A university group that studies bird flight needs a radio-controlled, flapping-wing drone the size of a large falcon. It wants to learn how birds steer by changing the shape of their wings, so the wings must spread for the downstroke and draw in for the upstroke. The span of each wing in the downstroke must also be adjustable on its own, in flight, to roll the aircraft.

The group flies over short grass in dry, calm weather. There is no runway, so the aircraft must come down on the grass unharmed. Students build and mend the aircraft in a teaching workshop with plain machines. A damaged wing must come off whole with hand tools. The aircraft always flies with the group's autopilot switched on, and carries no other payload.

The group already owns the battery packs and autopilots, so these must fit.

| Item | Target or limit |
|---|---|
| Number built | 5 a year |
| Span, mid downstroke | 1.2 m |
| Span, mid upstroke | at least a third less |
| Length | 650 mm at most |
| Flying mass | 600 g |
| Air load, downstroke | 6 N up on each wing, 280 mm from the middle of the body |
| Beat rate at that load | at least 4 a second |
| Mean electrical power | 51 W at 11.1 V |
| Flight time | 0.18 h |
| Battery pack | 11.1 V, 850 mAh, 62 x 32 x 24 mm, 76 g |
| Autopilot | 36 x 36 mm, kept off hard vibration |
| Cost of materials and bought parts | 1,500 euros each at most |

**Design reasoning**

**1. What the air asks of the drive**

The flap axes lie 44 mm from the middle, just outside the drive. The 6 N then act at 280 - 44 = 236 mm, which is 1.42 N m a wing and 2.83 N m for both.

One servo a wing is the simple layout. It would have to give 1.42 N m through a wide stroke four times a second, and a 14 g micro servo stalls at 0.42 N m. Larger ones would eat the mass budget, and nothing mechanical would keep the wings in step. I use one brushless motor for both wings, with a crank on each end of one spindle.

**2. One crank that both flaps and folds**

Each crank carries a ball at 24 mm radius, 26 mm inboard of the flap axis. A slanted pin runs from the ball into a forked rocker on the wing's cross. The wing flaps 2 x atan(24/26) = 85 degrees. The rocker also swings fore and aft, a quarter of a beat out of step, which is the timing that folding needs. A plain pushrod would flap the wing but would need a second crank for the fold.

With the wings level, the spindle needs 2.83 x 24/26 = 2.6 N m. The load lasts half of each beat and fades at both ends, so its r.m.s. value is at most half of that, 1.3 N m.

**3. Getting 27 to 1 into a narrow body**

The motor turns 980 rpm per volt and gives 9.7 mN m an ampere. Two spur stages, 15 to 82 and 17 to 85 teeth, make 27.3 to 1. At 90 % efficiency that gives 1.9 N m at a lasting 8 A and 3.6 N m at 15 A, against the 1.3 and 2.6 that the air load needs; the rest is for friction, for folding and for the wings' inertia. At 11.1 V the unloaded rate is 980 x 11.1 / 27.3 / 60 = 6.6 beats a second, which leaves room to sag to 4. A single stage from 15 teeth would need a wheel of 410 teeth, 287 mm across in module 0.7.

The motor pinion is brass, the first wheel acetal, the second pinion alloy steel and the main gear anodised 7075. They run in grease between two side plates 16 mm apart. A sprung pawl on a one-tooth cam holds the wings level in a glide.

**4. Folding on every upstroke, shortening on command**

Three sliders run on each cross's 4 mm shaft. The rocker drives one 25.8 mm back and forth. It swings a toggle, which draws the output slider back 13.5 mm and folds the wing. The toggle works near its dead centre in the downstroke: at either end of that stroke the motor's slider is half way back, but the output only 3 mm.

A fixed linkage would fold just as well, but could not roll the aircraft. So the toggle's pivot rides on the third slider, which a micro servo shifts by 6 mm. I estimate 55 N there at most. On a 4.5 mm horn that is 0.25 N m, against a stall torque of 0.42. That tops its lasting 0.2, so its heat while it holds a short span must be worked out. The servo moves only in the upstroke, when the load is low.

**5. A wing that folds without going limp**

The upper arm is 95 mm long, the forearm 180 mm, and the hand reaches 341 mm from the wrist. Rods behind the arm link elbow and wrist to the output slider, so one slider folds everything. Folded, the tips stand about 705 mm apart.

The hand lies behind the forearm's axis and twists it. With its share of the air load, about 3.8 N at 134 mm, that is 0.51 N m. A 6 x 10 x 1 mm closed box sees 510 / (2 x 45 x 1) = 5.7 MPa; flat plates alone would twist far more. The upper arm is a closed box too, of two 2 mm plates and two 1 mm webs. Shoulder and elbow turn in bronze bushes, since the estimated 200 N a side is too much for ball bearings with a 3 mm bore.

**6. Laminate where it is stiff enough, metal where it is not**

Carbon board would be stiffer, but it costs far more and its dust needs special extraction. The cost aim decides for phenolic laminate, routed, in the side plates, arms and fingers. Slender links, both bulkheads and the sliders are 7075; the tail's spars, edge rods and pushrods are 6061 tube. Awkward shapes such as wrist hubs, servo bases and the battery tub are sintered in PA12, as five sets a year cannot pay for moulds. The wings are ripstop cloth, laser-cut so that the edge is sealed.

**7. Holding the crosses at both ends**

The front bulkhead is a 2 mm ring round the cranks. Four M2.5 screws clamp it to aluminium blocks, so it comes off for service. The rear one is a 3 mm beam, which also takes the fold's forward thrust.

**8. A tail without a fin, and a belly to land on**

The tail is an inverted V of 2 mm foam, each half drooping 36 degrees, so its sides steady the yaw and no fin is needed. One servo moves both elevators alike. At 20 Pa they ask about 0.06 N m of its lasting 0.2. Its horn is sprung, and gives way at 0.2 N m to spare the servo in a landing.

Legs would add mass and catch in grass. The battery sits in a tub with two runners instead, and a trestle passes the blow to the side plates. The autopilot lies on a 3 mm foam pad. The pack's plug is the main switch. Leads to the rocking servos pass near the flap axis, where the stroke mostly twists them.

**Making**

- Routed laminate: frame plates, arm plates, fingers, ribs
- Laser-cut 7075, with holes reamed in jigs: bulkheads, links, toggles
- Milled 7075: cranks, rockers, sliders
- Turned: cross hubs, bushes, spacers and the metal gears' blanks; the acetal wheel's blank is routed, and all four gears are hobbed
- Sintered PA12: hubs, sockets, supports, tub
- Bought: motor, three servos, bearings, ball links, pins, screws, and electronics other than the control board, which is made for this aircraft

**Assembly and service**

1. Join the side plates with the motor, spacers and pawl. Glue on the rear bulkhead, deck, shelf and tray.
2. Feed the first wheel on its pinion, then the main gear, in from ahead and their shafts from the side. The motor's pinion goes in through the left plate.
3. Fit the cranks and rockers, then swing in each cross with its sliders.
4. Screw on the front bulkhead, then fit the fold servos.
5. Build each wing's skeleton aside and pin it on; glue on the cloth with the wings spread.
6. Fit the tail and trim its pushrods. Add the autopilot, and strap on the battery last.

A wing comes off whole after two screws, one clip and two pins.

**Check against the brief**

- **Five a year:** open. The forearm's one-piece laminate tube needs a former, and must be redrawn as glued strips.
- **Plain machines:** missed for the hobbed, sintered and laser-cut pieces, which must be ordered out. Will the university accept that, and keep spares for mending?
- **Span, downstroke:** met, 1.20 m.
- **Span, upstroke:** met, about 705 mm, 41 % less.
- **Separate span control:** met in the linkage, which can hold the output slider 8 mm back in mid downstroke; its effect in roll is to be tested.
- **Length:** met, about 572 mm.
- **Mass:** missed. I estimate 690 g. The two crosses, with their metal linkages and fold servos, take about 150 g of that. The extra 90 g must come out: 12 N over half a beat averages 6 N, and 690 g weigh 6.8 N. The crosses cannot spare three fifths of their mass, so frame, gears and tub must be lightened too, with strength and balance worked out anew.
- **Air load:** the drive's 3.6 N m covers the air's 2.6; whether the rest covers friction, folding and inertia is still to be summed. At 690 g, 12 N is only 1.8 times the weight. The wing's strength and deflection are to be tested; laminate fingers are soft, so their bend must be calculated before release.
- **Beat rate:** to be tested; I expect about 4.5 a second.
- **Power and flight time:** to be tested, and likely missed. The pack holds 11.1 x 0.85 = 9.4 Wh, which is 0.185 h at 51 W, but the extra mass will raise the power. The same wing must also move faster to carry it, so 51 W becomes 51 x (690/600)^1.5 = 63 W, or 0.15 h. Even at 600 g, 0.18 h would drain 9.2 of the 9.4 Wh, which harms a lithium pack; will the university take shorter flights?
- **Battery and autopilot:** met for size: the tub holds 62.6 x 32.6 x 24 mm over its squeezed pad, and the 36 mm autopilot lies 4 mm clear of the control board. How well the foam pad keeps vibration from the autopilot is to be tested.
- **Landing on grass:** to be tested. The tail clears the ground by only about 9 mm, so a tail-low landing pushes the elevators up against their servo. A rigid horn would pass the whole push to the servo's gears. The sprung one holds over three times the 0.06 N m of flight, so that no gust frees the elevators, but gives way at less than half the 0.42 that stalls the servo, for 2 g more.
- **Wing removal:** to be tested. The wing comes off whole, as above, but the shoulder's pin is a press fit in the cross and must be pushed out with a hand clamp. The cloth covers its upper end and needs a hole there, which isn't in the model yet.
- **Cost:** not costed; a priced parts list must come first. Laminate, a single drive motor, mould-free parts and plates that serve both sides all help.

One more weakness: I estimate the centre of gravity close to the neutral point with the wings spread. The flyer depends on its autopilot in pitch; ballast would cure that, but there is no mass left for it. This stays open: the tail must be lightened first, and the margin found anew with the lighter parts.

**Surplus mass**

The model that follows doesn't have the lighter parts yet. They hold up its release, as do the redrawn forearm tube, the hole in the cloth, the sums and price list still owed, and the university's answers.

design.py (build123d, millimetres) builds the pieces and their assembly, and ends with product, the parts list, where each made piece names the folder of its shop programs. Its other words: bodies: what moves as one, the first standing still; joins: how the copies of a body hold; joints: a tree, each at 0 in the pose drawn; loops: pins that close a linkage; couples: gears, screws, belts and cables; followers: pushed along until they touch; springs: their two ends; cables: drawn only; order: each copy with the way it comes from, and how far; show: about six seconds of the product at work; stands: false if it is held, hung or bolted down; slings: cloth or cord fast to two bodies; yearly: how many are made in a year; spec: the ratings, loads, sizes and flows of such a product; drives: what moves each axis; balances: it walks, flies, swims or balances. Part 1 of 4:

FILE: design.py
"""Falcon flyer: a 1.2 m ornithopter whose two membrane wings flap and fold from one motor, with an inverted-V tail.

The nose points to +x and the left wing to +y. Frame sizes count from the middle of the main spindle, wing sizes (x, outboard, up)
from the centre of the left cross. The wings stand level and spread, half way down the downstroke.
"""
from functools import cache
from math import acos, atan2, cos, degrees, dist, radians, sin, sqrt, tan

from build123d import *


def polar(length, angle, start=(0, 0)):
    return (start[0] + length * cos(radians(angle)), start[1] + length * sin(radians(angle)))


def heading(a, b):
    return degrees(atan2(b[1] - a[1], b[0] - a[0]))


# ---------------------------------------------------------------- sizes
ALTITUDE = 92  # of the spindle, with the runners on the ground
BOARD, THIN, STRIP = 2, 1.5, 1
GLUE = 0.05  # a side, in slots and sockets
RELIEF = 0.8  # radius of the cutter's relief at the root of a tab
PIN = 2  # at the wing's hinges: headed pins with E-clips, and knurled pins in the printed pieces
SEAT, SLIP, PLAY = 0.02, 0.01, 0.03  # a hole is reamed so much under what it grips, over what it is pinned to, and over what it runs on
TIGHT, FREE = PIN - SEAT, PIN + PLAY
METAL_SEAT = 0.01  # for a ball bearing in aluminium, N7
M2, M2_CLEAR, M3, M3_CLEAR, PILOT = 2, 2.2, 3, 3.2, 1.7
PITCH = {2: 0.4, 2.5: 0.45, 3: 0.5, 4: 0.7}  # ISO 261
TAP_DRILL = M2 - PITCH[M2]
SPINDLE_BEARING, SHAFT_BEARING = (6, 10, 3, 11.2), (4, 8, 3, 9.2)  # MF106, MF84: bore, outside, width, flange
# Gears, bronze bushes and pins run in grease. Shoulder and elbow bear 200 N a side, too much for ball bearings of this size
WING_BUSH, EYE_BUSH, WRIST_BUSH = (3, 5, 2.6, 6.5), (3, 5, 3.15, 6.5), (2, 3.5, 4, 5.5)
SLIDER_BUSH = (4, 5.5, 4)  # ISO 3547, lined with PTFE: bore, outside, width
CLIPS = {2: (1.5, 4, 0.4), 3: (2.3, 6, 0.6)}  # DIN 6799 for each pin: groove, outside, thickness
FLANGE, LEAD_IN = 0.6, 0.3

# Reducer, 27.3 to 1: 980 rpm/V on a full pack beats 7.5 times a second without load, and 4.5 times in level flight
MODULE, BACKLASH = 0.7, 0.06
MOTOR_TEETH, WHEEL_TEETH, PINION_TEETH, MAIN_TEETH, MOTOR_SHIFT = 15, 82, 17, 85, 0.3
LAYSHAFT_WAY, MOTOR_WAY = 186, 218
LAYSHAFT = polar(MODULE * (PINION_TEETH + MAIN_TEETH) / 2, LAYSHAFT_WAY)
MOTOR = polar(MODULE * ((MOTOR_TEETH + WHEEL_TEETH) / 2 + MOTOR_SHIFT), MOTOR_WAY, LAYSHAFT)
MOTOR_HOLES = [polar(r, 90 * k) for k, r in enumerate((9.5, 8, 9.5, 8))]  # 2212 outrunner: M3, 19 and 16 apart
MOTOR_SHAFT, SHAFT_FLAT, KEY_HOLE, FACE, PINION_FACE = 3.17, 1.3, 2.4, 4, 6
MESH = 1.8  # the first wheel bears on the layshaft's pinion this far right of the middle
MAIN_FACES, CAM_FACE, HUB_R, GEAR_SCREW = (-3, 1), -6.8, 5.75, 4  # along the spindle, toward the right side
SPINDLE_HEX, SPINDLE_HOLLOW = 5.5, 3  # across the flats; its bore
CAM_LOW, CAM_HIGH = 7.5, 10.5
MAGNET, MAGNET_R, MAGNET_WAY, SPOKES = (3.05, 2), 26.3, 168, 6
LAND = 3.9  # radius of the hub ends, which touch only the bearings' inner rings
HALL = polar(MAGNET_R, MAGNET_WAY)
WHEEL_SEAT = 7

# Frame
GAP = 8  # from the middle to the inside of each side plate
SIDE = GAP + BOARD
BETWEEN_BEARINGS = GAP - FLANGE - 0.05
FRONT, REAR = 15, -118.2  # middles of the bulkheads
TOP, DECK, KEEL, RING = 37, 10, -35, 28  # the side plates' crest, rear top and bottom, and the half height of the front bulkhead's window
HOOP_Z, HOOP_BAR, HOOP_TAB, NOSE = -22.5, 27, 36, 78
REAR_THICK, REAR_LAP, REAR_LUG = 3, -2.2, (3.5, 2)  # the rear bulkhead's sheet, the foot of its slots in the side plates, and its lugs' height and width
REAR_FOOT, REAR_ROOT, REAR_NECK, REAR_EYE = -1, 11, 4, 6  # its lower edge, where its taper starts, its neck, and its eyes' radius
REAR_FLANGE = REAR - REAR_THICK / 2 - FLANGE  # the back of its bearings
TAB = 10
DECK_TABS, TRAY_TABS, SHELF_TABS = (-92, -144, -218), ((3, 6), (-25, TAB)), ((3, 6), (-14, TAB))  # middles; those of tray and shelf with their lengths
SPACERS = [(-71, 2), (-88, -21), (-160, 2.5)]
# Four forked blocks straddle the side plates and take the flapping's reaction, 60 N each; their sizes count back from the front bulkhead
NUT_BLOCK, NUT_THREAD, NUT_PINS, BULKHEAD_SCREW = (16, 5, 5), 4, (8, 13.5), 31.5
BULKHEAD_BACK = FRONT - BOARD / 2
SHOULDER = BULKHEAD_BACK - NUT_THREAD - BOARD / 2  # the side plates' edge, in the forks
PAWL_PIVOT, PAWL_Y, PAWL_SPRING_Z, PAWL_BACK, PAWL_SPRING = (-14, 32.5), 5.6, 14, -15, 8  # glide lock
SENSOR_Y = 4.3
STRAP_X, STRAP = -10.5, 12
PITOT_Z = 32.5

# Conical rocker: the wing flaps 2 atan(24 / 26) = 85 degrees
CROSS_Y, CRANK_R, CRANK_Y = 44, 24, 18
CONE = degrees(atan2(CRANK_R, CROSS_Y - CRANK_Y))
CRANK_FOOT, CRANK_WEB, SPINDLE_END, CRANK_WIDE, CRANK_NECK, CRANK_HEAD = 11.2, 14.6, 17, 10, 17, 15
CLAMP_SCREW, SLIT = (-5, (CRANK_FOOT + SPINDLE_END) / 2), 0.8
BALL_BEARING = (4, 12, 5, 3, 8)  # spherical plain bearing GE4C: bore, outside, widths of ball and race, ball
BALL_WIDE = 6  # of the ball links
SHORT_SHAFT, LONG_SHAFT, HUB_FLAT, HUB_BARREL, HUB_REAR, HUB_PIN = 3, 4, 3.4, 7.4, -12, -8.5
ROCKER_HIGH, ROCKER_WIDE, ROCKER_EYE, ROCKER_FORK, ROCKER_STEP, ROCKER_NOSE, ROCKER_LEVER = 6.6, 8, 9, 10, 23, 31, 19
FORK = HUB_FLAT + 0.05 + FLANGE
CRANK_PIN, COLLAR, CRANK_PIN_END, BUSH, BUSH_LONG = BALL_BEARING[0], (5.5, 1.4), 17.5, 5.5, 13
BALL_SEAT = CRANK_PIN + 0.012  # the top of m6
SHAFT_FRONT, SHAFT_REAR, SHAFT_HOLLOW, BASE_PIN, BASE_BOSS = -4, -134, 2, -127, 9
JOURNAL = FRONT + BOARD / 2 + FLANGE - SHAFT_BEARING[2]  # the front bearing's flange lies ahead of its bulkhead and the rear one's behind, so they hold the cross both ways
CROSS_SEATS = [(SHAFT_BEARING, (0, s * CROSS_Y)) for s in (1, -1)]

# Micro servo, 23 x 12 case with M2 lugs 28 apart; heights count from the underside of the lugs
SERVO_CASE, SERVO_LUGS, SERVO_OFFSET, SERVO_TOP, HORN_TOP, HORN_THICK = (23, 12, 16), 28, 5.5, 6, 11.2, 2.5
FOLD_SERVO, HORN_FACE = (-131.5, -11.5), 9  # x and up of the output; outboard of the horn's face
SERVO_SEAT, CRADLE = HORN_FACE - HORN_TOP, 7.5  # the face that the fold servo's lugs lie on, and the cradle's width behind it
FOLD_HORN, HORN_START, HORN_SWING = 4.5, 45, 85  # the wing's pull, 55 N at most, asks 0.25 N m at the horn's full lever
HORN_PIN = polar(FOLD_HORN, HORN_START, FOLD_SERVO)
TAIL_SERVO, HORN, POST_LONG = -93, 13, 6.5  # it lies on its side, with its horn upright in the middle of the body
SAVER = (11, 12)  # the cap round the spring of the tail servo's horn: outside, length

# Fold decoupler: three sliders on the long shaft. The motor slider swings a toggle, which rides on the servo slider's arm and draws the output slider back.
# It dwells near its dead centre through the downstroke and folds the wing on every upstroke; the servo shifts it, and so shortens the downstroke's span
OUTPUT_SLIDER, MOTOR_SLIDER, SERVO_SLIDER = 16, (-8.5, 7.5), 15  # along the shaft; each has a bush in both ends
OUTPUT_PIN, TOGGLE_LINK_PIN, SERVO_PIN = (-26, 7.5), (-26, -4.5), (-102.5, -3)  # x and outboard; x and up for the servo slider
TOGGLE, TOGGLE_ARMS, TOGGLE_THICK, TOGGLE_PIN = (-68, 9), ((22, -69), (16, -13)), 2.5, 3  # its pivot; length and angle of each arm
GROOVE_PIN, KNEE = (polar(*arm, TOGGLE) for arm in TOGGLE_ARMS)
GROOVE, GROOVE_FLOOR, SLIDE_BLOCK = 5, 4.1, (4.9, 6, 2.4)
MOTOR_LEAD, MOTOR_PIN_Y, MOTOR_ARM, MOTOR_STEP = 8, -14.5, 3.5, 5  # the rocker link's pivot leads the groove; half width of its arm; front of the groove's wall
MOTOR_PIN = (GROOVE_PIN[0] + MOTOR_LEAD, MOTOR_PIN_Y)
ARM_SCREWS = [(SERVO_PIN[0] + s * 3.3, 5.3) for s in (1, -1)]
ROCKER_PIN = polar(ROCKER_LEVER, CONE - 90)
ROCKER_LINK, TOGGLE_LINK, SERVO_ROD = dist(ROCKER_PIN, MOTOR_PIN), dist(KNEE, TOGGLE_LINK_PIN), dist(SERVO_PIN, HORN_PIN)
PIVOT, PIVOT_CLEAR, LINK_BUSH, LINK_EYE, LINK_END, BUSH_HIGH, LINK_THREAD, RUN_OUT = 2.5, 2.6, 3.96, 4, 3.7, 2.55, 4.8, 1  # M2.5 screws clamp the links' bushes
LINK_Z = BOARD / 2 + 0.1  # the middle of a link lies so far from the face that it turns on
TOGGLE_Z = ROCKER_HIGH + 0.1  # its underside
UNDER_TOGGLE = TOGGLE_Z - 2 * LINK_Z
LOCK_SPRING = dict(wire=0.3, outer=3.2, active_coils=9, free_length=11, fitted_length=PAWL_SPRING)


def fold(motor, servo=0):
    """How far the output slider stands back when the two input sliders do so far."""
    (long, start), (short, way) = TOGGLE_ARMS
    swing = degrees(acos(cos(radians(start)) - (motor - servo) / long)) + start
    knee = polar(short, way - swing, TOGGLE)
    return TOGGLE_LINK_PIN[0] + servo - knee[0] - sqrt(TOGGLE_LINK**2 - (knee[1] - TOGGLE_LINK_PIN[1]) ** 2)


HORN_END = polar(FOLD_HORN, HORN_START + HORN_SWING, FOLD_SERVO)
MOTOR_STROKE, SERVO_STROKE = 2 * ROCKER_PIN[0], SERVO_PIN[0] - HORN_END[0] - sqrt(SERVO_ROD**2 - (HORN_END[1] - SERVO_PIN[1]) ** 2)
FOLD = max(fold(MOTOR_STROKE), fold(MOTOR_STROKE, SERVO_STROKE))

# Wing
SKIN, CLOTH = 11, 0.1  # height of the membrane over the flap axis; 210T ripstop polyester
SEAM = 4
PATCH, EDGE_CORD = {"leading": 60, "middle": 55, "inner": 40}, 1.2  # how far the wrist's patch reaches along each finger; the cord in the trailing edge
UPPER_ARM, UPPER_ARM_WAY, FOREARM, FOREARM_WAY, HEEL, DRIVE_LEVER = 95, 125, 180, 60, 18, 25
ELBOW = polar(UPPER_ARM, UPPER_ARM_WAY)
WRIST = polar(FOREARM, FOREARM_WAY, ELBOW)
HEEL_PIN = polar(-HEEL, FOREARM_WAY, ELBOW)
DRIVE_PIN = polar(DRIVE_LEVER, UPPER_ARM_WAY)
ELBOW_ROD, ELBOW_ROD_WAY = dist(OUTPUT_PIN, HEEL_PIN), heading(OUTPUT_PIN, HEEL_PIN)
LEVER, LEVER_BEND = 26, 11
LEVER_END = polar(LEVER, ELBOW_ROD_WAY + LEVER_BEND, HEEL_PIN)
# The forearm's spar is a closed box. The hand's air load and inertia, 0.7 N m at most, twist it by 5 degrees at 8 MPa
SPAR, SPAR_CORNER = (6, 10, 1), 0.5  # wide, high, wall
SPAR_ENDS, FLANGE_END, SPAR_PIN, ELBOW_EYE = (3.5, 154.5), 100, 90, 6.5  # along the forearm; the flanges' radius at the elbow
ARM_INSIDE, FOREARM_INSIDE = 7.4, SPAR[1] / 2  # half heights of the spars between their plates
ARM_TOP, FOREARM_TOP = ARM_INSIDE + BOARD, FOREARM_INSIDE + THIN
# The upper arm is a closed box from shoulder to elbow. It leans ahead of the drive pin, so no link passes through a web, and a post in each end keeps it square
ARM_WEB, ARM_TABS, ARM_POST = (8, 83.5), [15.5 + 15 * k for k in range(5)], (4, 5)  # along the box, with the elbow at UPPER_ARM; a post's length and width
BOX, BOX_LEAN, BOX_EDGE = ARM_POST[1] / 2 + GLUE + STRIP / 2, 5.5, 5.8  # the webs' middles and the plates' front edge stand so far off the box's middle
BOX_START, ARM_EYE = polar(-UPPER_ARM, BOX_LEAN, (UPPER_ARM, 0)), 6.3
SPOOL, SPACER_SIZES = (7, 5.5, 1.7), (4.5, 3.4, THIN)  # at the elbow and at the links' pins: outside, spigot, its length
TILT = 10  # of the wrist axis about the forearm
TILTED = Plane((0, 0, 0), x_dir=(1, 0, 0), z_dir=(0, sin(radians(TILT)), cos(radians(TILT))))
# The wrist's sizes count from the wrist pin: along the forearm, and square to it toward the rear
FINGER_PIVOT = (-14, 0)
BARREL, LUG, LUG_ROOT, KNUCKLE_ROOT, KNUCKLE_END = (-7.5, 5.5), 3.3, (-8.5, 5.2), -23.5, -38
HAND_TAIL, FINGER_TAIL, TAIL_FACES, FINGER_LINK_Z = polar(6.5, 235), polar(11, 250, FINGER_PIVOT), (-4.5, 2.5), -1
HAND_BALL, HAND_BOSS = polar(22, 52), -3
FINGERS = {"leading": (341, 49), "middle": (282, 63.5), "inner": (197, 98.5)}  # length, angle from the forearm
FINGER_ROOT, FINGER_FLOOR, FINGER_END, SOCKET_END = 15, 3, 2.5, 33
TIP_CAP = (22, 8, 3.7)
ARM_EDGE, FOREARM_EDGE = ((11, 4), (12.5, 38)), ((28, 133), (50, 237))  # the leading edge, on its two supports
RIB_END = (19, 82)
ROOT_END, KEEL_Y, KEEL_DEEP, KEEL_SCREWS = (-226, 6), 1.5, 5, (-123.3, -130.7)  # the root rib stands on a keel
SUPPORT_FLOOR, NOSE_WIDE = 0.9, 4.2
ROD, ROD_WALL, LIGHT_WALL = 3, 0.5, 0.3
LINK_SHANK, LINK_SOCKET = 13, 6  # a ball link's reach and the floor of its socket
STUD, COUPLER = 8, (4, 9)  # the pushrods' adjusters: length of thread; outside and length of the sleeve

# Tail: its sizes count along x and down the slope of the left half from the ridge
RIDGE, DROOP, FOAM, TAPE = 20, 36, 2, CLOTH
TAIL_ROOT, TAIL_INNER = (-232, 31), 1.2
HINGE = ((-345, 0), (-361, 103))
TRAILING = [(-478, 168), (-495, 103), (-487, 33)]
HINGE_GAP, HINGE_LAND, BAND, HORN_FOOT = 0.3, 0.2, 42, (0.5, 26)
HINGE_WAY, TAIL_EDGE_WAY = heading(*HINGE), heading(TAIL_ROOT, HINGE[1])
TAIL_HORN, TAIL_HORN_WAY, TAIL_HORN_HIGH = (-351, 20), 172, 9.5
TAIL_ROD_LONG, RIDGE_ROD, RIDGE_ROD_LONG = 144, 2, 108
# Each elevator's spar is a square tube. It runs under the hinge tape, through eyes in horn and battens, and on along the outer edge to a hard tip
TAIL_SPAR, TUBE_CORNER, SPAR_BEND = 3, 0.4, 12
SPAR_BEHIND, SPAR_ROOT, HARD_TIP = 7, 5.5, 2  # behind the hinge, off the ridge and beyond the foam
SPAR_Z = -FOAM / 2 - TAPE - TAIL_SPAR / 2
SPAR_EYE, EYE_WALL = (TAIL_SPAR + 1.2, TAIL_SPAR + 2 * GLUE), 1.8  # long enough for the spar to cross it aslant
BATTENS, BATTEN_LONG, BATTEN_DEEP = [((-380, 64), (-491, 101)), ((-371, 12), (-485, 35.5))], 132, (3.2, 1)  # two points of each
SOCKET_SCREWS = [(-235.5, 25.8), (-245, 30)]

# Boards and battery. They ride as far ahead as the open nose allows, for the balance
BATTERY, BATTERY_X, PAD = (62, 32, 24), 2, 3
BATTERY_Z = KEEL - BOARD - BATTERY[2]
SKID_WALL, SKID_FLOOR, RUNNER, SKID_TABS, TRAY_HALF = 1.2, BATTERY_Z - 1.5, (2.4, 3.5), (-25, 6), 19.5  # the runners' width and depth
SOLE, TRESTLE_LEG = (-73, -5), 3  # the runners' flat, which reaches behind the centre of mass
SKID_HALF = BATTERY[1] / 2 + 0.3 + SKID_WALL
SHELF = TOP + BOARD
AUTOPILOT_X, CONTROL_X, CONTROL, CONTROL_HOLES, STAND_OFF = 12, -31, (42, 32, 1.6), (36, 26), 3
SOCKETS = {"autopilot": (17.5, 1), "hall": (11.8, -5.5), "supply": (9, 12.4), "motor": (7.5, -13.3), "left": (-5, 13.3), "right": (-5, -13.3), "tail": (-18.3, 0)}  # on the control board
TIE_HOLES, TIE_Y, TIE = (-170.5, -127), 12.4, (2.5, 0.9)
PITOT_X, NIPPLES = 11, (26, 31)


# ---------------------------------------------------------------- outlines that many pieces share
def figure(runs):
    """A face from its runs of outline in turn: two points are a line, three an arc."""
    edges = [Edge.make_line(*run) if len(run) == 2 else Edge.make_three_point_arc(*run) for run in runs if dist(run[0], run[-1]) > 1e-6]
    face = Face(Wire(edges))
    return Sketch([face if face.normal_at().Z > 0 else -face])


def outline(*corners):
    """A polygon; a corner given as (x, y, r) is rounded."""
    bends = []
    for before, (x, y, *r), after in zip(corners[-1:] + corners[:-1], corners, corners[1:] + corners[:1]):
        back, on = heading((x, y), before), heading((x, y), after)
        half = ((on - back + 180) % 360 - 180) / 2
        radius, slope = r[0] if r else 0, radians(abs(half))
        bends.append([polar(radius / tan(slope), back, (x, y)), polar(radius / sin(slope) - radius, back + half, (x, y)), polar(radius / tan(slope), on, (x, y))])
    return figure([run for bend, following in zip(bends, bends[1:] + bends[:1]) for run in (bend, [bend[2], following[0]])])


def mirrored(*half):
    """The corners of a figure that is symmetric about its x axis, from those of one half."""
    return [*half, *[(x, -y, *r) for x, y, *r in half[::-1] if y]]


def lever(a, ra, b, rb):
    """Two circles and the tangents between them."""
    way, lean = heading(a, b), degrees(acos((ra - rb) / dist(a, b)))
    heel = [polar(ra, way + lean, a), polar(-ra, way, a), polar(ra, way - lean, a)]
    toe = [polar(rb, way + s * lean, b) for s in (-1, 0, 1)]
    return figure([heel, [heel[2], toe[0]], toe, [toe[2], heel[0]]])


def holes(d, *centres):
    with Locations(*centres):
        Circle(d / 2, mode=Mode.SUBTRACT)


def slots(length, thickness, *centres, turn=0):
    """Round-ended slots for tabs of that length."""
    with Locations(*centres):
        SlotOverall(length + thickness + 2 * GLUE, thickness + 2 * GLUE, rotation=turn, mode=Mode.SUBTRACT)


def tabs(length, high, *roots, turn=0):
    """Tabs that stand on an edge, relieved at both roots."""
    for root in roots:
        with Locations(Location(root, turn)):
            Rectangle(length, high, align=(Align.CENTER, Align.MIN))
            holes(2 * RELIEF, *[(s * (length / 2 + RELIEF * 0.65), RELIEF * 0.65) for s in (-1, 1)])


def teeth(count, shift=0):
    """An involute spur gear of 20 degrees, with a tooth on its x axis."""
    pitch = MODULE * count / 2
    base, root, tip = pitch * cos(radians(20)), pitch - (1.25 - shift) * MODULE, pitch + (1 + shift) * MODULE
    involute = lambda r: degrees(tan(acos(base / r)) - acos(base / r))
    half = lambda r: 90 / count + degrees((shift * MODULE * tan(radians(20)) - BACKLASH / 2) / pitch) + involute(pitch) - involute(max(r, base))
    start, runs = max(base, root), []
    for way in (360 * k / count for k in range(count)):
        rise, fall = ([polar(r, way + s * half(r)) for r in (root, start, (start + tip) / 2, tip)] for s in (-1, 1))
        gap = [fall[0], polar(root, way + 180 / count), polar(root, way + 360 / count - half(root))]
        runs += [rise[:2], rise[1:], [rise[3], polar(tip, way), fall[3]], fall[:0:-1], fall[1::-1], gap]
    return figure(runs)


def spoke_windows(inner, outer, spoke, first):
    """The windows between the spokes of a wheel."""
    with BuildSketch() as sketch:
        Circle(outer)
        Circle(inner, mode=Mode.SUBTRACT)
        with PolarLocations(outer / 2, SPOKES, first):
            Rectangle(outer + 2, spoke, mode=Mode.SUBTRACT)
        fillet(sketch.vertices(), 2.5)
    return sketch.sketch


def lead_in(d, mouth, way):
    with Locations(Plane(mouth, z_dir=way)):
        Cone(d / 2 + LEAD_IN, d / 2 - LEAD_IN, 2 * LEAD_IN, align=(Align.CENTER, Align.CENTER, Align.MIN), mode=Mode.SUBTRACT)


def plate(sketch, thickness, *seats, faces=(1,), tight=SEAT):
    """A flat piece, centred on z = 0, so that turned over it serves the other side. Its bearings go in from those faces."""
    with BuildPart() as piece:
        extrude(sketch.sketch, thickness / 2, both=True)
        for kind, centre in seats:
            drill(kind[1] - tight, (*centre, -thickness), (0, 0, 1), 2 * thickness)
            for face in faces:
                lead_in(kind[1] - tight, (*centre, face * thickness / 2), (0, 0, -face))
    return piece.part


def turned(*profile):
    """A solid of revolution about z, from its (radius, z) corners."""
    with BuildPart() as piece:
        revolve(Plane.XZ * outline(*profile), Axis.Z)
    return piece.part


def sleeve(outside, bore, length):
    return turned((bore / 2, 0), (outside / 2, 0), (outside / 2, length), (bore / 2, length))


def flanged_bush(bore, outside, long, flange):
    inside = (bore + PLAY) / 2
    return turned((inside, 0), (flange / 2, 0), (flange / 2, FLANGE), (outside / 2, FLANGE), (outside / 2, long), (inside, long))


def hex_corners(across, first=30):
    """With two flats square to x, unless the first corner lies elsewhere."""
    return [polar(across / sqrt(3), first + way) for way in range(0, 360, 60)]


def rod(d, length, lead=0.0):
    ends = [(d / 2 - lead, 0), (d / 2, lead), (d / 2, length - lead), (d / 2 - lead, length)] if lead else [(d / 2, 0), (d / 2, length)]
    return turned((0, 0), *ends, (0, length))


def block(x, y, z, mode=Mode.ADD):
    """A box between those limits."""
    with Locations((x[0], y[0], z[0])):
        Box(x[1] - x[0], y[1] - y[0], z[1] - z[0], align=Align.MIN, mode=mode)


def barrel(d, start, way, length, mode=Mode.ADD):
    with Locations(Plane(start, z_dir=way)):
        Cylinder(d / 2, length, align=(Align.CENTER, Align.CENTER, Align.MIN), mode=mode)


def drill(d, start, way, depth, point=False):
    barrel(d, start, way, depth, Mode.SUBTRACT)
    if point:
        with Locations(Plane(Vector(start) + Vector(way) * depth, z_dir=way)):
            Cone(d / 2, 0, 0.3 * d, align=(Align.CENTER, Align.CENTER, Align.MIN), mode=Mode.SUBTRACT)


def raise_(sketch, low, high, plane=Plane.XY, mode=Mode.ADD):
    """Extrudes an outline between two heights over a plane."""
    extrude(plane.offset(low) * sketch, high - low, dir=plane.z_dir, mode=mode)


def other_hand(piece):
    with BuildPart() as twin_piece:
        add(mirror(piece, about=Plane.XZ, mode=Mode.PRIVATE))
    return twin_piece.part


# ---------------------------------------------------------------- frame
def side_plate(motor):
    """Seen from the right side. The bearing seats take MF106 and MF84 flanged bearings. A solid band joins the spindle's seat to the nut blocks' pins, which stress it with 23 MPa."""
    tongue = RING - GLUE
    with BuildSketch() as sketch:
        add(outline((SHOULDER, tongue, 2), (24, tongue, 8), (34, 20, 12), (36, -6, 30), (33, -tongue, 6), (SHOULDER, -tongue, 2), (SHOULDER, KEEL),
                    (-76, KEEL, 12), (-114, -12, 40), (-172, -3, 100), (-228, 3, 2), (-228, DECK), (-67, DECK, 2), (-60, 22, 14), (-26, TOP, 20), (SHOULDER, TOP)))
        tabs(TAB, BOARD, *[(x, DECK) for x in DECK_TABS])
        for roots, edge, turn in ((SHELF_TABS, TOP, 0), (TRAY_TABS, KEEL, 180)):
            for x, long in roots:
                tabs(long, BOARD, (x, edge), turn=turn)
        holes(PIN, *[(BULKHEAD_BACK - back, s * BULKHEAD_SCREW) for back in NUT_PINS for s in (1, -1)])
        slots(20, BOARD, (HOOP_BAR + 10, HOOP_Z))
        slots(20, REAR_THICK, (REAR, REAR_LAP + 10), turn=90)
        slots(STRAP + 1, 2.9, (STRAP_X, KEEL))
        for window in ([(11, 2), (31, -3), (30, 15), (24, 23), (17, 23)], [(11, -3), (31, -8), (29, -17), (16, -21)], [(2, 9), (3, 22), (-7, 24), (-6, 8)], [(2, -9), (3, -22), (-26, -29), (-7, -7)],
                       [(-11, 4), (-12, 26), (-20, 27), (-20, 3)], [(-12, -4), (-31, -25), (-28, -5)], [(-37, -12), (-35, -30), (-51, -30), (-46, -10)], [(-37, 13), (-37, 27), (-55, 19), (-57, 13)],
                       [(-43, 3), (-62, 3), (-64, -3), (-46, -4)], [(-77, 4), (-93, 4), (-93, -16), (-76, -7)], [(-100, 3), (-109, 3), (-109, -3), (-100, -8)],
                       [(-124, 5), (-154, 5), (-154, -1), (-124, -6)], [(-165, 6.5), (-190, 6.5), (-190, 2.2), (-165, 0)]):
            add(outline(*[(x, z, 2) for x, z in window]), mode=Mode.SUBTRACT)
        holes(M2_CLEAR, PAWL_PIVOT, *SPACERS)
        with Locations(Location(MOTOR, MOTOR_WAY)):
            holes(8 if motor else 14, (0, 0))  # the pinion comes off through the left plate, and a key reaches the motor's screws
            holes(M3_CLEAR, *MOTOR_HOLES)
    return plate(sketch, BOARD, (SPINDLE_BEARING, (0, 0)), (SHAFT_BEARING, LAYSHAFT), faces=(-1 if motor else 1,))


def make_left_plate():
    return side_plate(False)


def make_right_plate():
    return side_plate(True)


def bulkhead_screws():
    return [(i * BULKHEAD_SCREW, j * (GAP + BOARD / 2)) for j in (1, -1) for i in (1, -1)]


def make_front_bulkhead():
    """A ring round the cranks, x up and y across, with the crosses' front bearings and the pitot tube. It unscrews, and the gears come out ahead.
    117 N at each bearing stress it with 60 MPa."""
    with BuildSketch() as sketch:
        add(outline(*mirrored((-35.5, 24, 12), (-25, 43, 6), (-9, 44, 10), (0, 53, 7), (9, 44, 10), (19, 42, 8), (35, 25, 10), (TOP - 0.2, 5, 30))))
        add(outline(*mirrored((-RING, 12), (-30, 23, 6), (-14, 38, 8), (15.5, 38, 6), (30, 23, 6), (RING, 12))), mode=Mode.SUBTRACT)
        slots(4, BOARD, (HOOP_Z, HOOP_TAB), (HOOP_Z, -HOOP_TAB), turn=90)
        holes(4.1, (PITOT_Z, 0))
        holes(PIVOT_CLEAR, *bulkhead_screws())
    return plate(sketch, BOARD, *CROSS_SEATS, tight=METAL_SEAT)


def make_rear_bulkhead():
    """A tapered beam, x up and y across, let into the side plates with its whole section; two lugs straddle them and centre it.
    Its bearings' flanges hold the crosses against the fold's forward thrust."""
    (high, wide), flank, neck = REAR_LUG, SIDE + 2 * GLUE, CROSS_Y - REAR_EYE + 2  # cut by laser, with twice a routed slot's play
    lug = [(REAR_FOOT, flank, 2), (REAR_FOOT - high, flank, 0.8), (REAR_FOOT - high, flank + wide, 0.8), (REAR_FOOT, flank + 2 * wide, 3)]
    with BuildSketch() as sketch:
        add(outline(*mirrored(*lug, (-REAR_NECK / 2, neck), (REAR_NECK / 2, neck), (DECK, REAR_ROOT, 4))))
        with Locations((0, CROSS_Y), (0, -CROSS_Y)):
            Circle(REAR_EYE)
        fillet([v for v in sketch.vertices() if 0 < abs(v.Y) - (CROSS_Y - REAR_EYE) < 2], 2)
    return plate(sketch, REAR_THICK, *CROSS_SEATS, faces=(-1,), tight=METAL_SEAT)


def make_nose_hoop():
    root = FRONT + BOARD / 2
    with BuildSketch() as sketch:
        add(outline(*mirrored((root, HOOP_TAB + 4.5), (HOOP_BAR, 33.5, 10), (NOSE, 10, 13))))
        add(outline(*mirrored((HOOP_BAR + 6, 23, 2), (NOSE - 8, 6.3, 7))), mode=Mode.SUBTRACT)
        add(outline(*mirrored((root - 1, 27), (HOOP_BAR, 24, 2))), mode=Mode.SUBTRACT)
        tabs(4, BOARD, (root, HOOP_TAB), (root, -HOOP_TAB), turn=90)
    return plate(sketch, BOARD)


def control_holes():
    return [(CONTROL_X + i * CONTROL_HOLES[0] / 2, j * CONTROL_HOLES[1] / 2) for i in (1, -1) for j in (1, -1)]


def servo_lugs():
    """A servo's two screws, along its case from the output."""
    return [-SERVO_OFFSET + s * SERVO_LUGS / 2 for s in (1, -1)]


def post_places():
    """(x, y) of the tail servo's two posts."""
    return [(TAIL_SERVO - x, HORN_TOP - HORN_THICK / 2 + POST_LONG / 2) for x in servo_lugs()]


def make_deck():
    """Carries the tail servo, and ends in the fork that holds the tail."""
    with BuildSketch() as sketch:
        add(outline(*mirrored((-69, 18, 3), (-110, 18, 10), (-120, 16, 10), (-173, 16, 2), (-180, 11.5, 8), (-214, 22, 30), (-236, 34, 8), (-250, 34, 4),
                              (-250, 20, 4), (-229.5, 20, 3))))
        slots(TAB, BOARD, *[(x, s * (GAP + BOARD / 2)) for x in DECK_TABS for s in (-1, 1)])
        slots(20, 12, *[(x, 0) for x in (-98, -138, -174, -209)])
        holes(3, *mirrored(*[(x, TIE_Y) for x in TIE_HOLES]), *post_places())
        holes(2.4, *mirrored(*SOCKET_SCREWS))
    return plate(sketch, BOARD)


def make_shelf():
    """On the crest of the side plates, for the autopilot and the control board"""
    with BuildSketch() as sketch:
        add(outline(*mirrored((AUTOPILOT_X + 14, 13, 4), (CONTROL_X + 22, 16.5, 10), (CONTROL_X - 22, 16.5, 3))))
        for x, long in SHELF_TABS:
            slots(long, BOARD, *mirrored((x, GAP + BOARD / 2)))
        slots(8, 9, (AUTOPILOT_X, 0), (-12, 0))
        slots(14, 8, (CONTROL_X - 5, 8.5), (CONTROL_X - 5, -8.5))
        holes(M2_CLEAR, *control_holes())
    return plate(sketch, BOARD)


def make_servo_post():
    """Pegged and glued into the deck, for a screw of the tail servo"""
    with BuildPart() as piece:
        with BuildSketch():
            RectangleRounded(4.8, POST_LONG, 0.8)
        extrude(amount=SERVO_CASE[1] - 2)
        barrel(2.8, (0, 0, 0), (0, 0, -1), BOARD)
        drill(PILOT, (0, -POST_LONG / 2, SERVO_CASE[1] / 2), (0, 1, 0), POST_LONG)
    return piece.part


def make_nut_block():
    """Glued and pinned astride a side plate, in line with its screw, which clamps the front bulkhead metal to metal"""
    long, wide, high = NUT_BLOCK
    with BuildPart() as piece:
        with BuildSketch():
            add(outline(*mirrored((0, wide / 2, 0.3), (-long, wide / 2, 0.5))))
            with Locations((-long, 0)):
                SlotOverall(2 * (long - NUT_THREAD), BOARD + 2 * GLUE, mode=Mode.SUBTRACT)
        extrude(amount=high / 2, both=True)
        drill(PIVOT, (0, 0, 0), (-1, 0, 0), NUT_THREAD + 2)
        for back in NUT_PINS:
            drill(PIN, (-back, -wide / 2, 0), (0, 1, 0), wide)
    return piece.part


def make_battery_tray():
    with BuildSketch() as sketch:
        add(outline(*mirrored((BULKHEAD_BACK, TRAY_HALF, 2), (-34, TRAY_HALF, 4))))
        for x, long in TRAY_TABS:
            slots(long, BOARD, *mirrored((x, GAP + BOARD / 2)))
        slots(6, THIN, *mirrored(*[(x, SKID_HALF - SKID_WALL / 2) for x in SKID_TABS]))
        slots(8, 11, (1, 0), (-21, 0))
    return plate(sketch, BOARD)


def make_belly_skid():
    """A tub round the battery, tabbed into the tray and strapped to it. The flyer lands and stands on its runners with the tail clear of the ground;
    the tub's walls and a trestle under the side plates take the blow to the frame"""
    rear, front = (BATTERY_X + s * (BATTERY[0] / 2 + 0.3) for s in (-1, 1))
    rim, under, inside = KEEL - BOARD, SKID_FLOOR - 1, SKID_HALF - SKID_WALL
    (wide, deep), (heel, toe), sole, back = RUNNER, SOLE, -ALTITUDE, rear - SKID_WALL
    with BuildSketch() as runner:
        add(outline((front + SKID_WALL, under), (toe + 6, sole, 16), (heel, sole, 2), (heel, sole + deep), (back, sole + deep, 3), (back, under)))
        add(outline((front - 5, under), (toe + 4.8, sole + deep, 12), (back + deep, sole + deep, 3), (back + deep, under)), mode=Mode.SUBTRACT)
    with BuildSketch() as trestle:
        add(outline(*mirrored((KEEL + 1.1, GAP - 0.2, 0.5), (KEEL, GAP - 0.2), (KEEL, SIDE - 0.2), (KEEL - 5, SIDE - 0.2), (sole + 8, SKID_HALF), (sole + deep, SKID_HALF),
                              (sole + deep, SKID_HALF - wide), (sole + 7, SKID_HALF - TRESTLE_LEG - 3, 4))))
        add(outline(*mirrored((KEEL - 3.5, SIDE - 0.2 - TRESTLE_LEG, 2), (sole + 9.5, SKID_HALF - TRESTLE_LEG, 2))), mode=Mode.SUBTRACT)
    with BuildPart() as piece:
        block((back, front + SKID_WALL), (-SKID_HALF, SKID_HALF), (under, rim))
        for s in (1, -1):
            raise_(runner.sketch, *sorted((s * SKID_HALF, s * (SKID_HALF - wide))), Plane.XZ)
        raise_(trestle.sketch, heel, heel + deep, Plane((0, 0, 0), x_dir=(0, 0, 1), z_dir=(1, 0, 0)))
        block((heel + deep, back), (0.2 - SIDE, 0.2 - SIDE + wide), (rim - 3.5, rim - 1))  # a stay keeps the trestle upright
        raise_(outline(*mirrored((rear, inside, 0.5), (front, inside, 0.5))), SKID_FLOOR, rim, mode=Mode.SUBTRACT)
        for x0, x1 in ((-26, -14), (-8, 6), (14, 29)):
            raise_(outline((x0, rim - 5, 3), (x0, SKID_FLOOR + 5, 3), (x1, SKID_FLOOR + 5, 3), (x1, rim - 5, 3)), -20, 20, Plane.XZ, Mode.SUBTRACT)
        raise_(outline((-6, rim), (-6, SKID_FLOOR + 4, 3), (13, SKID_FLOOR + 4, 3), (13, rim)), rear - 5, rear, Plane.YZ, Mode.SUBTRACT)  # for the battery's leads
        with BuildSketch(Plane.XY.offset(SKID_FLOOR)), Locations((BATTERY_X, 0)), GridLocations(18, 0, 3, 1):  # windows under the pad
            RectangleRounded(12, 18, 3)
        extrude(amount=under - SKID_FLOOR, mode=Mode.SUBTRACT)
        for x in SKID_TABS:
            for s in (1, -1):
                raise_(outline((x - 3, rim), (x + 3, rim), (x + 3, KEEL, 0.8), (x - 3, KEEL, 0.8)), *sorted((s * inside, s * SKID_HALF)), Plane.XZ)
    return piece.part


def make_battery_pad():
    """Squeezed by a quarter under the battery."""
    with BuildSketch() as sketch:
        RectangleRounded(BATTERY[0] - 6, BATTERY[1] - 8, 3)
    return plate(sketch, FOAM)


SPACER, SPACER_THREAD, PAWL_BORE = 4.5, 5.5, 4
POST = PAWL_BORE - 0.05


def tapped_ends():
    drill(TAP_DRILL, (0, 0, 0), (0, 0, 1), 2 * GAP)
    for end, way in ((0, 1), (2 * GAP, -1)):
        drill(M2, (0, 0, end), (0, 0, way), SPACER_THREAD)


def make_frame_spacer():
    with BuildPart() as piece:
        add(rod(SPACER, 2 * GAP, 0.2))
        tapped_ends()
    return piece.part


def make_pawl_post():
    """A spacer with a journal for the pawl."""
    step = GAP + PAWL_Y - BOARD / 2 - 0.1
    with BuildPart() as piece:
        add(turned((0, 0), (SPACER / 2 - 0.2, 0), (SPACER / 2, 0.2), (SPACER / 2, step), (POST / 2, step), (POST / 2, 2 * GAP - 0.2), (POST / 2 - 0.2, 2 * GAP), (0, 2 * GAP)))
        tapped_ends()
    return piece.part


def make_pawl_collar():
    return sleeve(6, PAWL_BORE, GAP - PAWL_Y - BOARD / 2 - 0.1)


def make_pawl():
    """Drops behind the cam's step as the wings pass level, and stops the air load from turning the gear back."""
    with BuildSketch() as sketch:
        add(outline((-CAM_LOW, 0.3, 0.9), (-CAM_LOW, 5, 4), (PAWL_PIVOT[0] + 2, PAWL_PIVOT[1]), (PAWL_PIVOT[0] - 2, PAWL_PIVOT[1]), (PAWL_BACK, PAWL_SPRING_Z + 3),
                    (PAWL_BACK, PAWL_SPRING_Z - 3, 2), (-11, 0.3, 0.9)))
        with Locations(PAWL_PIVOT):
            Circle(4)
        with Locations((PAWL_BACK, PAWL_SPRING_Z)):
            Rectangle(4, 1.5)
        holes(PAWL_BORE, PAWL_PIVOT)
    return plate(sketch, BOARD)


def make_sensor_block():
    """Glued inside the left plate: holds the Hall switch before the magnet, and seats the pawl's spring."""
    seat, hall = PAWL_BACK - PAWL_SPRING, HALL
    with BuildPart() as piece:
        raise_(outline((seat, 19, 1), (seat, 10, 1), (-22, 8.5, 1), (-22, 2, 1), (-28.5, 2, 1), (-32, 6, 1), (-32, 19, 1)), -GAP, -SENSOR_Y)
        barrel(2.2, (seat - 1, PAWL_SPRING_Z, -PAWL_Y), (1, 0, 0), 2.5)
        block((hall[0] - 1.7, hall[0] + 1.7), (hall[1] - 2.2, hall[1] + 2.2), (-SENSOR_Y - 1.6, 0), Mode.SUBTRACT)
        block((-33, hall[0]), (hall[1] - 0.8, hall[1] + 1.4), (-SENSOR_Y - 1.6, 0), Mode.SUBTRACT)
    return piece.part


# ---------------------------------------------------------------- gear train; z points to the right side
@cache
def cam_outline():
    middle = (CAM_LOW + CAM_HIGH) / 2
    with BuildSketch() as sketch:
        with BuildLine():
            RadiusArc((-CAM_LOW, 0), (middle, 0), (CAM_LOW + middle) / 2)
            RadiusArc((middle, 0), (-CAM_HIGH, 0), (CAM_HIGH + middle) / 2)
            Line((-CAM_HIGH, 0), (-CAM_LOW, 0))
        make_face()
        fillet(sketch.vertices().sort_by_distance((-CAM_LOW, 0, 0))[0], 0.8)
    return sketch.sketch


SPINDLE = SPINDLE_BEARING[0]
HEX_HOLE = SPINDLE_HEX + PLAY


@cache
def main_gear_windows():
    return spoke_windows(CAM_HIGH + 1, MAGNET_R + 0.5, 3, MAGNET_WAY)


def make_main_gear():
    """With the glide lock's cam and the magnet's pocket. A set screw takes up the play on the spindle's flats."""
    with BuildPart() as piece:
        add(turned((0, -BETWEEN_BEARINGS), (LAND, -BETWEEN_BEARINGS), (LAND, CAM_FACE), (HUB_R, CAM_FACE), (HUB_R, -CAM_FACE), (LAND, -CAM_FACE),
                   (LAND, BETWEEN_BEARINGS), (0, BETWEEN_BEARINGS)))
        raise_(teeth(MAIN_TEETH), *MAIN_FACES)
        raise_(main_gear_windows(), *MAIN_FACES, mode=Mode.SUBTRACT)
        raise_(cam_outline(), CAM_FACE, MAIN_FACES[0])
        drill(MAGNET[0], (*HALL, MAIN_FACES[0]), (0, 0, 1), MAGNET[1])
        raise_(outline(*hex_corners(HEX_HOLE)), -GAP, GAP, mode=Mode.SUBTRACT)
        lead_in(HEX_HOLE, (0, 0, -BETWEEN_BEARINGS), (0, 0, 1))
        drill(M3, (0, 0, GEAR_SCREW), (1, 0, 0), HUB_R)
    return piece.part


@cache
def first_wheel_windows():
    return spoke_windows(8, 24.5, 4, 0)


def make_first_wheel():
    with BuildPart() as piece:
        raise_(teeth(WHEEL_TEETH), 0, FACE)
        raise_(first_wheel_windows(), 0, FACE, mode=Mode.SUBTRACT)
        drill(WHEEL_SEAT, (0, 0, 0), (0, 0, 1), FACE)
        lead_in(WHEEL_SEAT, (0, 0, 0), (0, 0, 1))
        for s in (1, -1):  # for the key of the motor screw behind the rim
            drill(KEY_HOLE, (s * (dist(MOTOR, LAYSHAFT) - MOTOR_HOLES[0][0]), 0, 0), (0, 0, 1), FACE)
    return piece.part


SECOND_BORE = SHAFT_BEARING[0] + SLIP


def make_layshaft():
    """Carries no torque: a drop of weak retaining compound keeps it in the pinion, and it is pushed out sideways to change the wheel."""
    return rod(SHAFT_BEARING[0], 2 * SIDE, 0.3)


def second_pinion_profile():
    seat, tip = WHEEL_SEAT / 2 + 0.04, MODULE * (PINION_TEETH / 2 + 1)
    return [(2.6, -BETWEEN_BEARINGS), (2.6, MESH - PINION_FACE), (tip, MESH - PINION_FACE), (tip, MESH), (seat, MESH), (seat, MESH + FACE + 0.5), (2.6, MESH + FACE + 1),
            (2.6, BETWEEN_BEARINGS)]


def make_second_pinion():
    """With a knurled seat for the first wheel."""
    with BuildPart() as piece:
        add(turned((0, -BETWEEN_BEARINGS), *[(r, z) for r, z in second_pinion_profile() if r < WHEEL_SEAT / 2 + 1], (0, BETWEEN_BEARINGS)))
        raise_(teeth(PINION_TEETH), MESH - PINION_FACE, MESH)
        drill(SECOND_BORE, (0, 0, -GAP), (0, 0, 1), 2 * GAP)
    return piece.part


PINION_BORE, PINION_LONG, PINION_HUB = 3.175, 5, (9, 5)  # 1/8 inch reamer


def make_motor_pinion():
    """An M3 set screw in its hub bears on the flat of the motor's shaft."""
    with BuildPart() as piece:
        raise_(teeth(MOTOR_TEETH, MOTOR_SHIFT), 0, PINION_LONG)
        barrel(PINION_HUB[0], (0, 0, 0), (0, 0, -1), PINION_HUB[1])
        drill(PINION_BORE, (0, 0, -PINION_HUB[1]), (0, 0, 1), PINION_HUB[1] + PINION_LONG)
        drill(M3, (0, 0, -PINION_HUB[1] / 2), (1, 0, 0), PINION_HUB[0])
    return piece.part


def make_spindle():
    """Hexagon bar, drilled for lightness, with its corners ground to the bearings' bore. Its flats drive the cranks and keep them in phase with the gear."""
    with BuildPart() as piece:
        with Locations((0, 0, -SPINDLE_END)):
            add(rod(SPINDLE, 2 * SPINDLE_END, 0.5))
        raise_(outline(*hex_corners(SPINDLE_HEX, 0)), -SPINDLE_END, SPINDLE_END, mode=Mode.INTERSECT)
        drill(SPINDLE_HOLLOW, (0, 0, -SPINDLE_END), (0, 0, 1), 2 * SPINDLE_END)
    return piece.part


# At the middle of the crank's ball; z runs along the crank pin to the centre of the cross
HEAD = Plane((CRANK_R, CRANK_Y, 0), x_dir=(*polar(1, CONE), 0), z_dir=(*polar(1, CONE + 90), 0))
HEAD_FACES, CRANK_HOLE = (-BALL_BEARING[3] / 2 - 1, BALL_BEARING[3] / 2), (11, 5)


def crank_outline():
    head = lambda across, along: polar(along, CONE + 90, polar(across, CONE, (CRANK_R, CRANK_Y)))
    meets = lambda y, along: head((y - head(0, along)[1]) / sin(radians(CONE)), along)
    back = CLAMP_SCREW[0] - 2.7
    return outline((back, CRANK_FOOT, 0.5), (*meets(CRANK_FOOT, HEAD_FACES[0]), 2), *[(*head(CRANK_HEAD / 2, along), 0.3) for along in HEAD_FACES], (*meets(CRANK_WEB, HEAD_FACES[1]), 2.1),
                   (7.8, CRANK_WEB, 2.1), (5, SPINDLE_END, 1), (back, SPINDLE_END, 0.5))

def make_crank():
    """y points outboard from the middle of the body. The slit hub clamps the spindle; the head stands square to the crank pin, so its bearing takes the drive as a radial load."""
    r, on_spindle = CRANK_HEAD / 2, Plane((0, 0, 0), x_dir=(1, 0, 0), z_dir=(0, 1, 0))
    with BuildPart() as piece:
        raise_(crank_outline(), -r, r)
        for s in (1, -1):
            block((-10, CRANK_NECK), (0, 30), sorted((s * CRANK_WIDE / 2, s * r)), Mode.SUBTRACT)
        raise_(figure([[(0, -r), (r, 0), (0, r)], [(0, r), (0, 10)], [(0, 10), (10, 10)], [(10, 10), (10, -10)], [(10, -10), (0, -10)], [(0, -10), (0, -r)]]), *HEAD_FACES, HEAD, Mode.SUBTRACT)
        drill(BALL_BEARING[1] - SEAT, HEAD.offset(-BALL_BEARING[3] / 2).origin, HEAD.z_dir, 6)
        drill(BALL_BEARING[1] - 1.6, HEAD.origin, -HEAD.z_dir, 3)
        lead_in(BALL_BEARING[1] - SEAT, HEAD.offset(HEAD_FACES[1]).origin, -HEAD.z_dir)
        raise_(outline(*hex_corners(HEX_HOLE)), 0, 30, on_spindle, Mode.SUBTRACT)
        lead_in(HEX_HOLE, (0, CRANK_FOOT, 0), (0, 1, 0))
        drill(CRANK_HOLE[1], (CRANK_HOLE[0], 0, 0), (0, 1, 0), 20)
        block((-10, 0), (0, 30), (-SLIT / 2, SLIT / 2), Mode.SUBTRACT)
        drill(PIVOT + 0.2, (*CLAMP_SCREW, 0), (0, 0, 1), r)
        drill(PIVOT, (*CLAMP_SCREW, 0), (0, 0, -1), r)
    return piece.part


def make_crank_pin():
    """Pressed into the ball at z = 0, and trapped by its collar between ball and rocker; the long end turns in the rocker's bush. 110 N bends it with 80 MPa."""
    r, running, ball = BALL_SEAT / 2, (CRANK_PIN - PLAY) / 2, BALL_BEARING[2] / 2
    return turned((0, -ball), (r - 0.3, -ball), (r, 0.3 - ball), (r, ball), (COLLAR[0] / 2, ball), (COLLAR[0] / 2, ball + COLLAR[1]), (running, ball + COLLAR[1]),
                  (running, CRANK_PIN_END - 0.3), (running - 0.3, CRANK_PIN_END), (0, CRANK_PIN_END))


# ---------------------------------------------------------------- cross, rocker and sliders
def make_rocker():
    """x runs from the short shaft toward the crank."""
    half, eye = ROCKER_WIDE / 2, EYE_BUSH[1] - SEAT
    with BuildPart() as piece:
        with BuildSketch():
            add(lever((0, 0), ROCKER_EYE / 2, (ROCKER_LEVER, 0), half))
            add(outline(*mirrored((0, half), (ROCKER_NOSE, half, 1))))
            holes(eye, (0, 0))
        extrude(amount=ROCKER_HIGH, both=True)
        block((-10, ROCKER_FORK), (-10, 10), (-FORK, FORK), Mode.SUBTRACT)
        for s in (1, -1):
            block((ROCKER_STEP, ROCKER_NOSE), (-10, 10), sorted((s * half, s * ROCKER_HIGH)), Mode.SUBTRACT)
        drill(BUSH, (ROCKER_NOSE, 0, 0), (-1, 0, 0), ROCKER_NOSE - ROCKER_FORK)
        lead_in(BUSH, (ROCKER_NOSE, 0, 0), (-1, 0, 0))
        drill(PIVOT, (ROCKER_LEVER, 0, ROCKER_HIGH), (0, 0, -1), ROCKER_HIGH)
    return piece.part


def make_eye_bush():
    """In each eye of the rocker; its flange bears on the hub's flat."""
    return flanged_bush(*EYE_BUSH)


def make_rocker_bush():
    r = BUSH / 2 + 0.015
    return turned((CRANK_PIN / 2, 0), (r - 0.25, 0), (r, 0.5), (r, BUSH_LONG), (CRANK_PIN / 2, BUSH_LONG))


HUB_END, HUB_BORE_END, HUB_THREAD, HUB_BOSS = JOURNAL + SHAFT_BEARING[2] - 0.05, -3.2, 6, 5
SHAFT_BORE, HUB_REAMED = LONG_SHAFT + SLIP, HUB_BORE_END - 0.6


def tapped(d, start, way, depth):
    """A blind thread in its drilled hole."""
    drill(d, start, way, depth)
    drill(d - PITCH[d], start, way, depth + RUN_OUT, point=True)


def hub_profile():
    r, boss = HUB_BARREL / 2, HUB_BOSS
    return [(r - 0.3, HUB_REAR), (r, HUB_REAR + 0.3), (r, -boss), (boss, -boss + 1.3), (boss, boss - 1.3), (r, boss), (2.6, JOURNAL - 1), (2.6, JOURNAL),
            (SHAFT_BEARING[0] / 2, JOURNAL), (SHAFT_BEARING[0] / 2, HUB_END - 0.2), (SHAFT_BEARING[0] / 2 - 0.2, HUB_END)]


def make_cross_hub():
    """z is the flap axis and x the short shaft's. Its nose is the cross's front journal."""
    with BuildPart() as piece:
        add(turned((0, HUB_REAR), *hub_profile(), (0, HUB_END)))
        for s in (-1, 1):
            block(sorted((s * HUB_FLAT, s * 6)), (-6, 6), (-HUB_BOSS, JOURNAL), Mode.SUBTRACT)
        drill(LONG_SHAFT - 0.1, (0, 0, HUB_REAR), (0, 0, 1), HUB_BORE_END - HUB_REAR, point=True)
        drill(SHAFT_BORE, (0, 0, HUB_REAR), (0, 0, 1), HUB_REAMED - HUB_REAR)
        lead_in(SHAFT_BORE, (0, 0, HUB_REAR), (0, 0, 1))
        tapped(M2, (0, 0, HUB_END), (0, 0, -1), HUB_THREAD)
        drill(SHORT_SHAFT - SEAT, (-6, 0, 0), (1, 0, 0), 12)
        drill(PIN, (0, -6, HUB_PIN), (0, 1, 0), 12)
    return piece.part


def make_long_shaft():
    """Thick-walled tube, tempered, and soft enough to drill for the two spring pins."""
    with BuildPart() as piece:
        with Locations((0, 0, SHAFT_REAR)):
            add(rod(LONG_SHAFT, SHAFT_FRONT - SHAFT_REAR, 0.3))
        drill(SHAFT_HOLLOW, (0, 0, SHAFT_REAR), (0, 0, 1), SHAFT_FRONT - SHAFT_REAR)
        for z in (HUB_PIN, BASE_PIN):
            drill(PIN, (0, -6, z), (0, 1, 0), 12)
    return piece.part


# A slider's x points outboard, its y up and its z ahead. The output and servo sliders are alike fore and aft: turned end for end, they serve the other wing.
SLIDER_BORE, CLEVIS = SLIDER_BUSH[1], BOARD + 0.2


def slider_bore(rear, front):
    drill(SLIDER_BORE, (0, 0, rear), (0, 0, 1), front - rear)
    lead_in(SLIDER_BORE, (0, 0, rear), (0, 0, 1))
    lead_in(SLIDER_BORE, (0, 0, front), (0, 0, -1))


def make_output_slider():
    """The toggle link turns on its top; its clevis takes the drive link and the elbow rod."""
    tip, back = OUTPUT_PIN[1] + 3, TOGGLE_LINK_PIN[1] - 3
    with BuildPart() as piece:
        with BuildSketch():
            add(outline((tip, UNDER_TOGGLE, 0.5), (back, UNDER_TOGGLE, 1), (back, -2, 2.5), (-2.5, -4, 4), (tip, -4, 0.5), (tip, -CLEVIS, 0.3),
                        (3.7, -CLEVIS, 1.55), (3.7, CLEVIS, 1.55), (tip, CLEVIS, 0.3)))
        extrude(amount=OUTPUT_SLIDER / 2, both=True)
        slider_bore(-OUTPUT_SLIDER / 2, OUTPUT_SLIDER / 2)
        drill(PIN + SLIP, (OUTPUT_PIN[1], -4, 0), (0, 1, 0), 10)
        tapped(PIVOT, (TOGGLE_LINK_PIN[1], UNDER_TOGGLE, 0), (0, -1, 0), LINK_THREAD)
    return piece.part


MOTOR_ARM_LOW, SLIDER_R = 2.6, 3.8


@cache
def make_left_motor_slider():
    """Its arm projects inboard, with a groove for the slide block at z = 0, and ahead, for the rocker link."""
    tip, root = MOTOR_PIN_Y - MOTOR_ARM, MOTOR_PIN_Y + MOTOR_ARM
    with BuildPart() as piece:
        raise_(outline((SLIDER_R, -SLIDER_R, SLIDER_R), (SLIDER_R, 2, 3), (-1, ROCKER_HIGH, 1), (tip, ROCKER_HIGH, 0.5), (tip, MOTOR_ARM_LOW, 0.5), (-4.5, MOTOR_ARM_LOW, 3.2),
                       (-SLIDER_R, -SLIDER_R, 2.5)), MOTOR_SLIDER[0], MOTOR_STEP)
        barrel(2 * SLIDER_R - 0.2, (0, 0, MOTOR_STEP), (0, 0, 1), MOTOR_SLIDER[1] - MOTOR_STEP)
        raise_(outline((root, ROCKER_HIGH, 0.5), (tip, ROCKER_HIGH, 0.5), (tip, MOTOR_ARM_LOW, 0.5), (root, MOTOR_ARM_LOW, 0.5)), MOTOR_STEP, MOTOR_LEAD + MOTOR_ARM)
        block((tip, 4), (GROOVE_FLOOR, ROCKER_HIGH), (-GROOVE / 2, GROOVE / 2), Mode.SUBTRACT)
        slider_bore(*MOTOR_SLIDER)
        drill(PIVOT, (MOTOR_PIN_Y, ROCKER_HIGH, MOTOR_LEAD), (0, -1, 0), ROCKER_HIGH)
    return piece.part


def make_right_motor_slider():
    return other_hand(make_left_motor_slider())


def make_servo_slider():
    """Its arm is screwed on top, and the servo rod turns on its side."""
    top = UNDER_TOGGLE + 0.1
    with BuildPart() as piece:
        with BuildSketch():
            add(outline((-SLIDER_R, -SLIDER_R, 3.5), (-SLIDER_R, top, 3.5), (HORN_FACE, top, 0.5), (HORN_FACE, SERVO_PIN[1] - 2.8, 0.5), (3, SERVO_PIN[1] - 2.8, 2)))
        extrude(amount=SERVO_SLIDER / 2, both=True)
        slider_bore(-SERVO_SLIDER / 2, SERVO_SLIDER / 2)
        tapped(PIVOT, (HORN_FACE, SERVO_PIN[1], 0), (-1, 0, 0), LINK_THREAD)
        for x, y in ARM_SCREWS:
            tapped(PIVOT, (y, top, x - SERVO_PIN[0]), (0, -1, 0), LINK_THREAD)
    return piece.part


def make_servo_arm():
    """Projects ahead of the servo slider, and carries the toggle."""
    with BuildSketch() as sketch:
        add(lever(ARM_SCREWS[1], 3.4, ARM_SCREWS[0], 3.4))
        add(lever(ARM_SCREWS[0], 3.4, TOGGLE, LINK_END))
        holes(PIVOT_CLEAR, *ARM_SCREWS)
        holes(LINK_EYE, TOGGLE)
    return plate(sketch, BOARD)


def make_toggle():
    """A bell crank: its long arm is pinned to the slide block, and its short arm is one half of the knee."""
    with BuildSketch() as sketch:
        for end in (GROOVE_PIN, KNEE):
            add(lever(TOGGLE, 3.9, end, 3.4))
        add(outline(TOGGLE, *[polar(12, way, TOGGLE) for _, way in TOGGLE_ARMS]))
        holes(PIVOT, TOGGLE, KNEE)
        holes(TOGGLE_PIN - SEAT, GROOVE_PIN)
    return plate(sketch, TOGGLE_THICK)


def make_slide_block():
    with BuildPart() as piece:
        with BuildSketch():
            Rectangle(*SLIDE_BLOCK[:2])
            holes(TOGGLE_PIN + PLAY, (0, 0))
        extrude(amount=SLIDE_BLOCK[2])
    return piece.part


def make_pawl_spring():
    return sleeve(LOCK_SPRING["outer"], LOCK_SPRING["outer"] - 2 * LOCK_SPRING["wire"], PAWL_SPRING)


def make_link_bush():
    """Clamped by its screw; a link turns on it under the flange."""
    bore, neck = PIVOT_CLEAR / 2, BUSH_HIGH - 0.4
    return turned((bore, 0), (LINK_BUSH / 2, 0), (LINK_BUSH / 2, neck), (2.7, neck), (2.7, BUSH_HIGH), (bore, BUSH_HIGH))


def link(length, end, eye, thickness=BOARD):
    with BuildSketch() as sketch:
        add(lever((0, 0), end, (length, 0), end))
        holes(eye, (0, 0), (length, 0))
    return plate(sketch, thickness)


def bushed_link(length):
    with BuildSketch() as sketch:
        add(lever((0, 0), 2.5, (length, 0), 2.5))
        with Locations((0, 0), (length, 0)):
            Circle(LINK_END)
        fillet([v for v in sketch.vertices() if abs(abs(v.Y) - 2.5) < 0.01], 3)
        holes(LINK_EYE, (0, 0), (length, 0))
    return plate(sketch, BOARD)


def make_rocker_link():
    return bushed_link(ROCKER_LINK)


def make_toggle_link():
    return bushed_link(TOGGLE_LINK)


def make_servo_rod():
    return bushed_link(SERVO_ROD)


KEEL_SCREW_Z = SKIN - THIN - KEEL_DEEP / 2
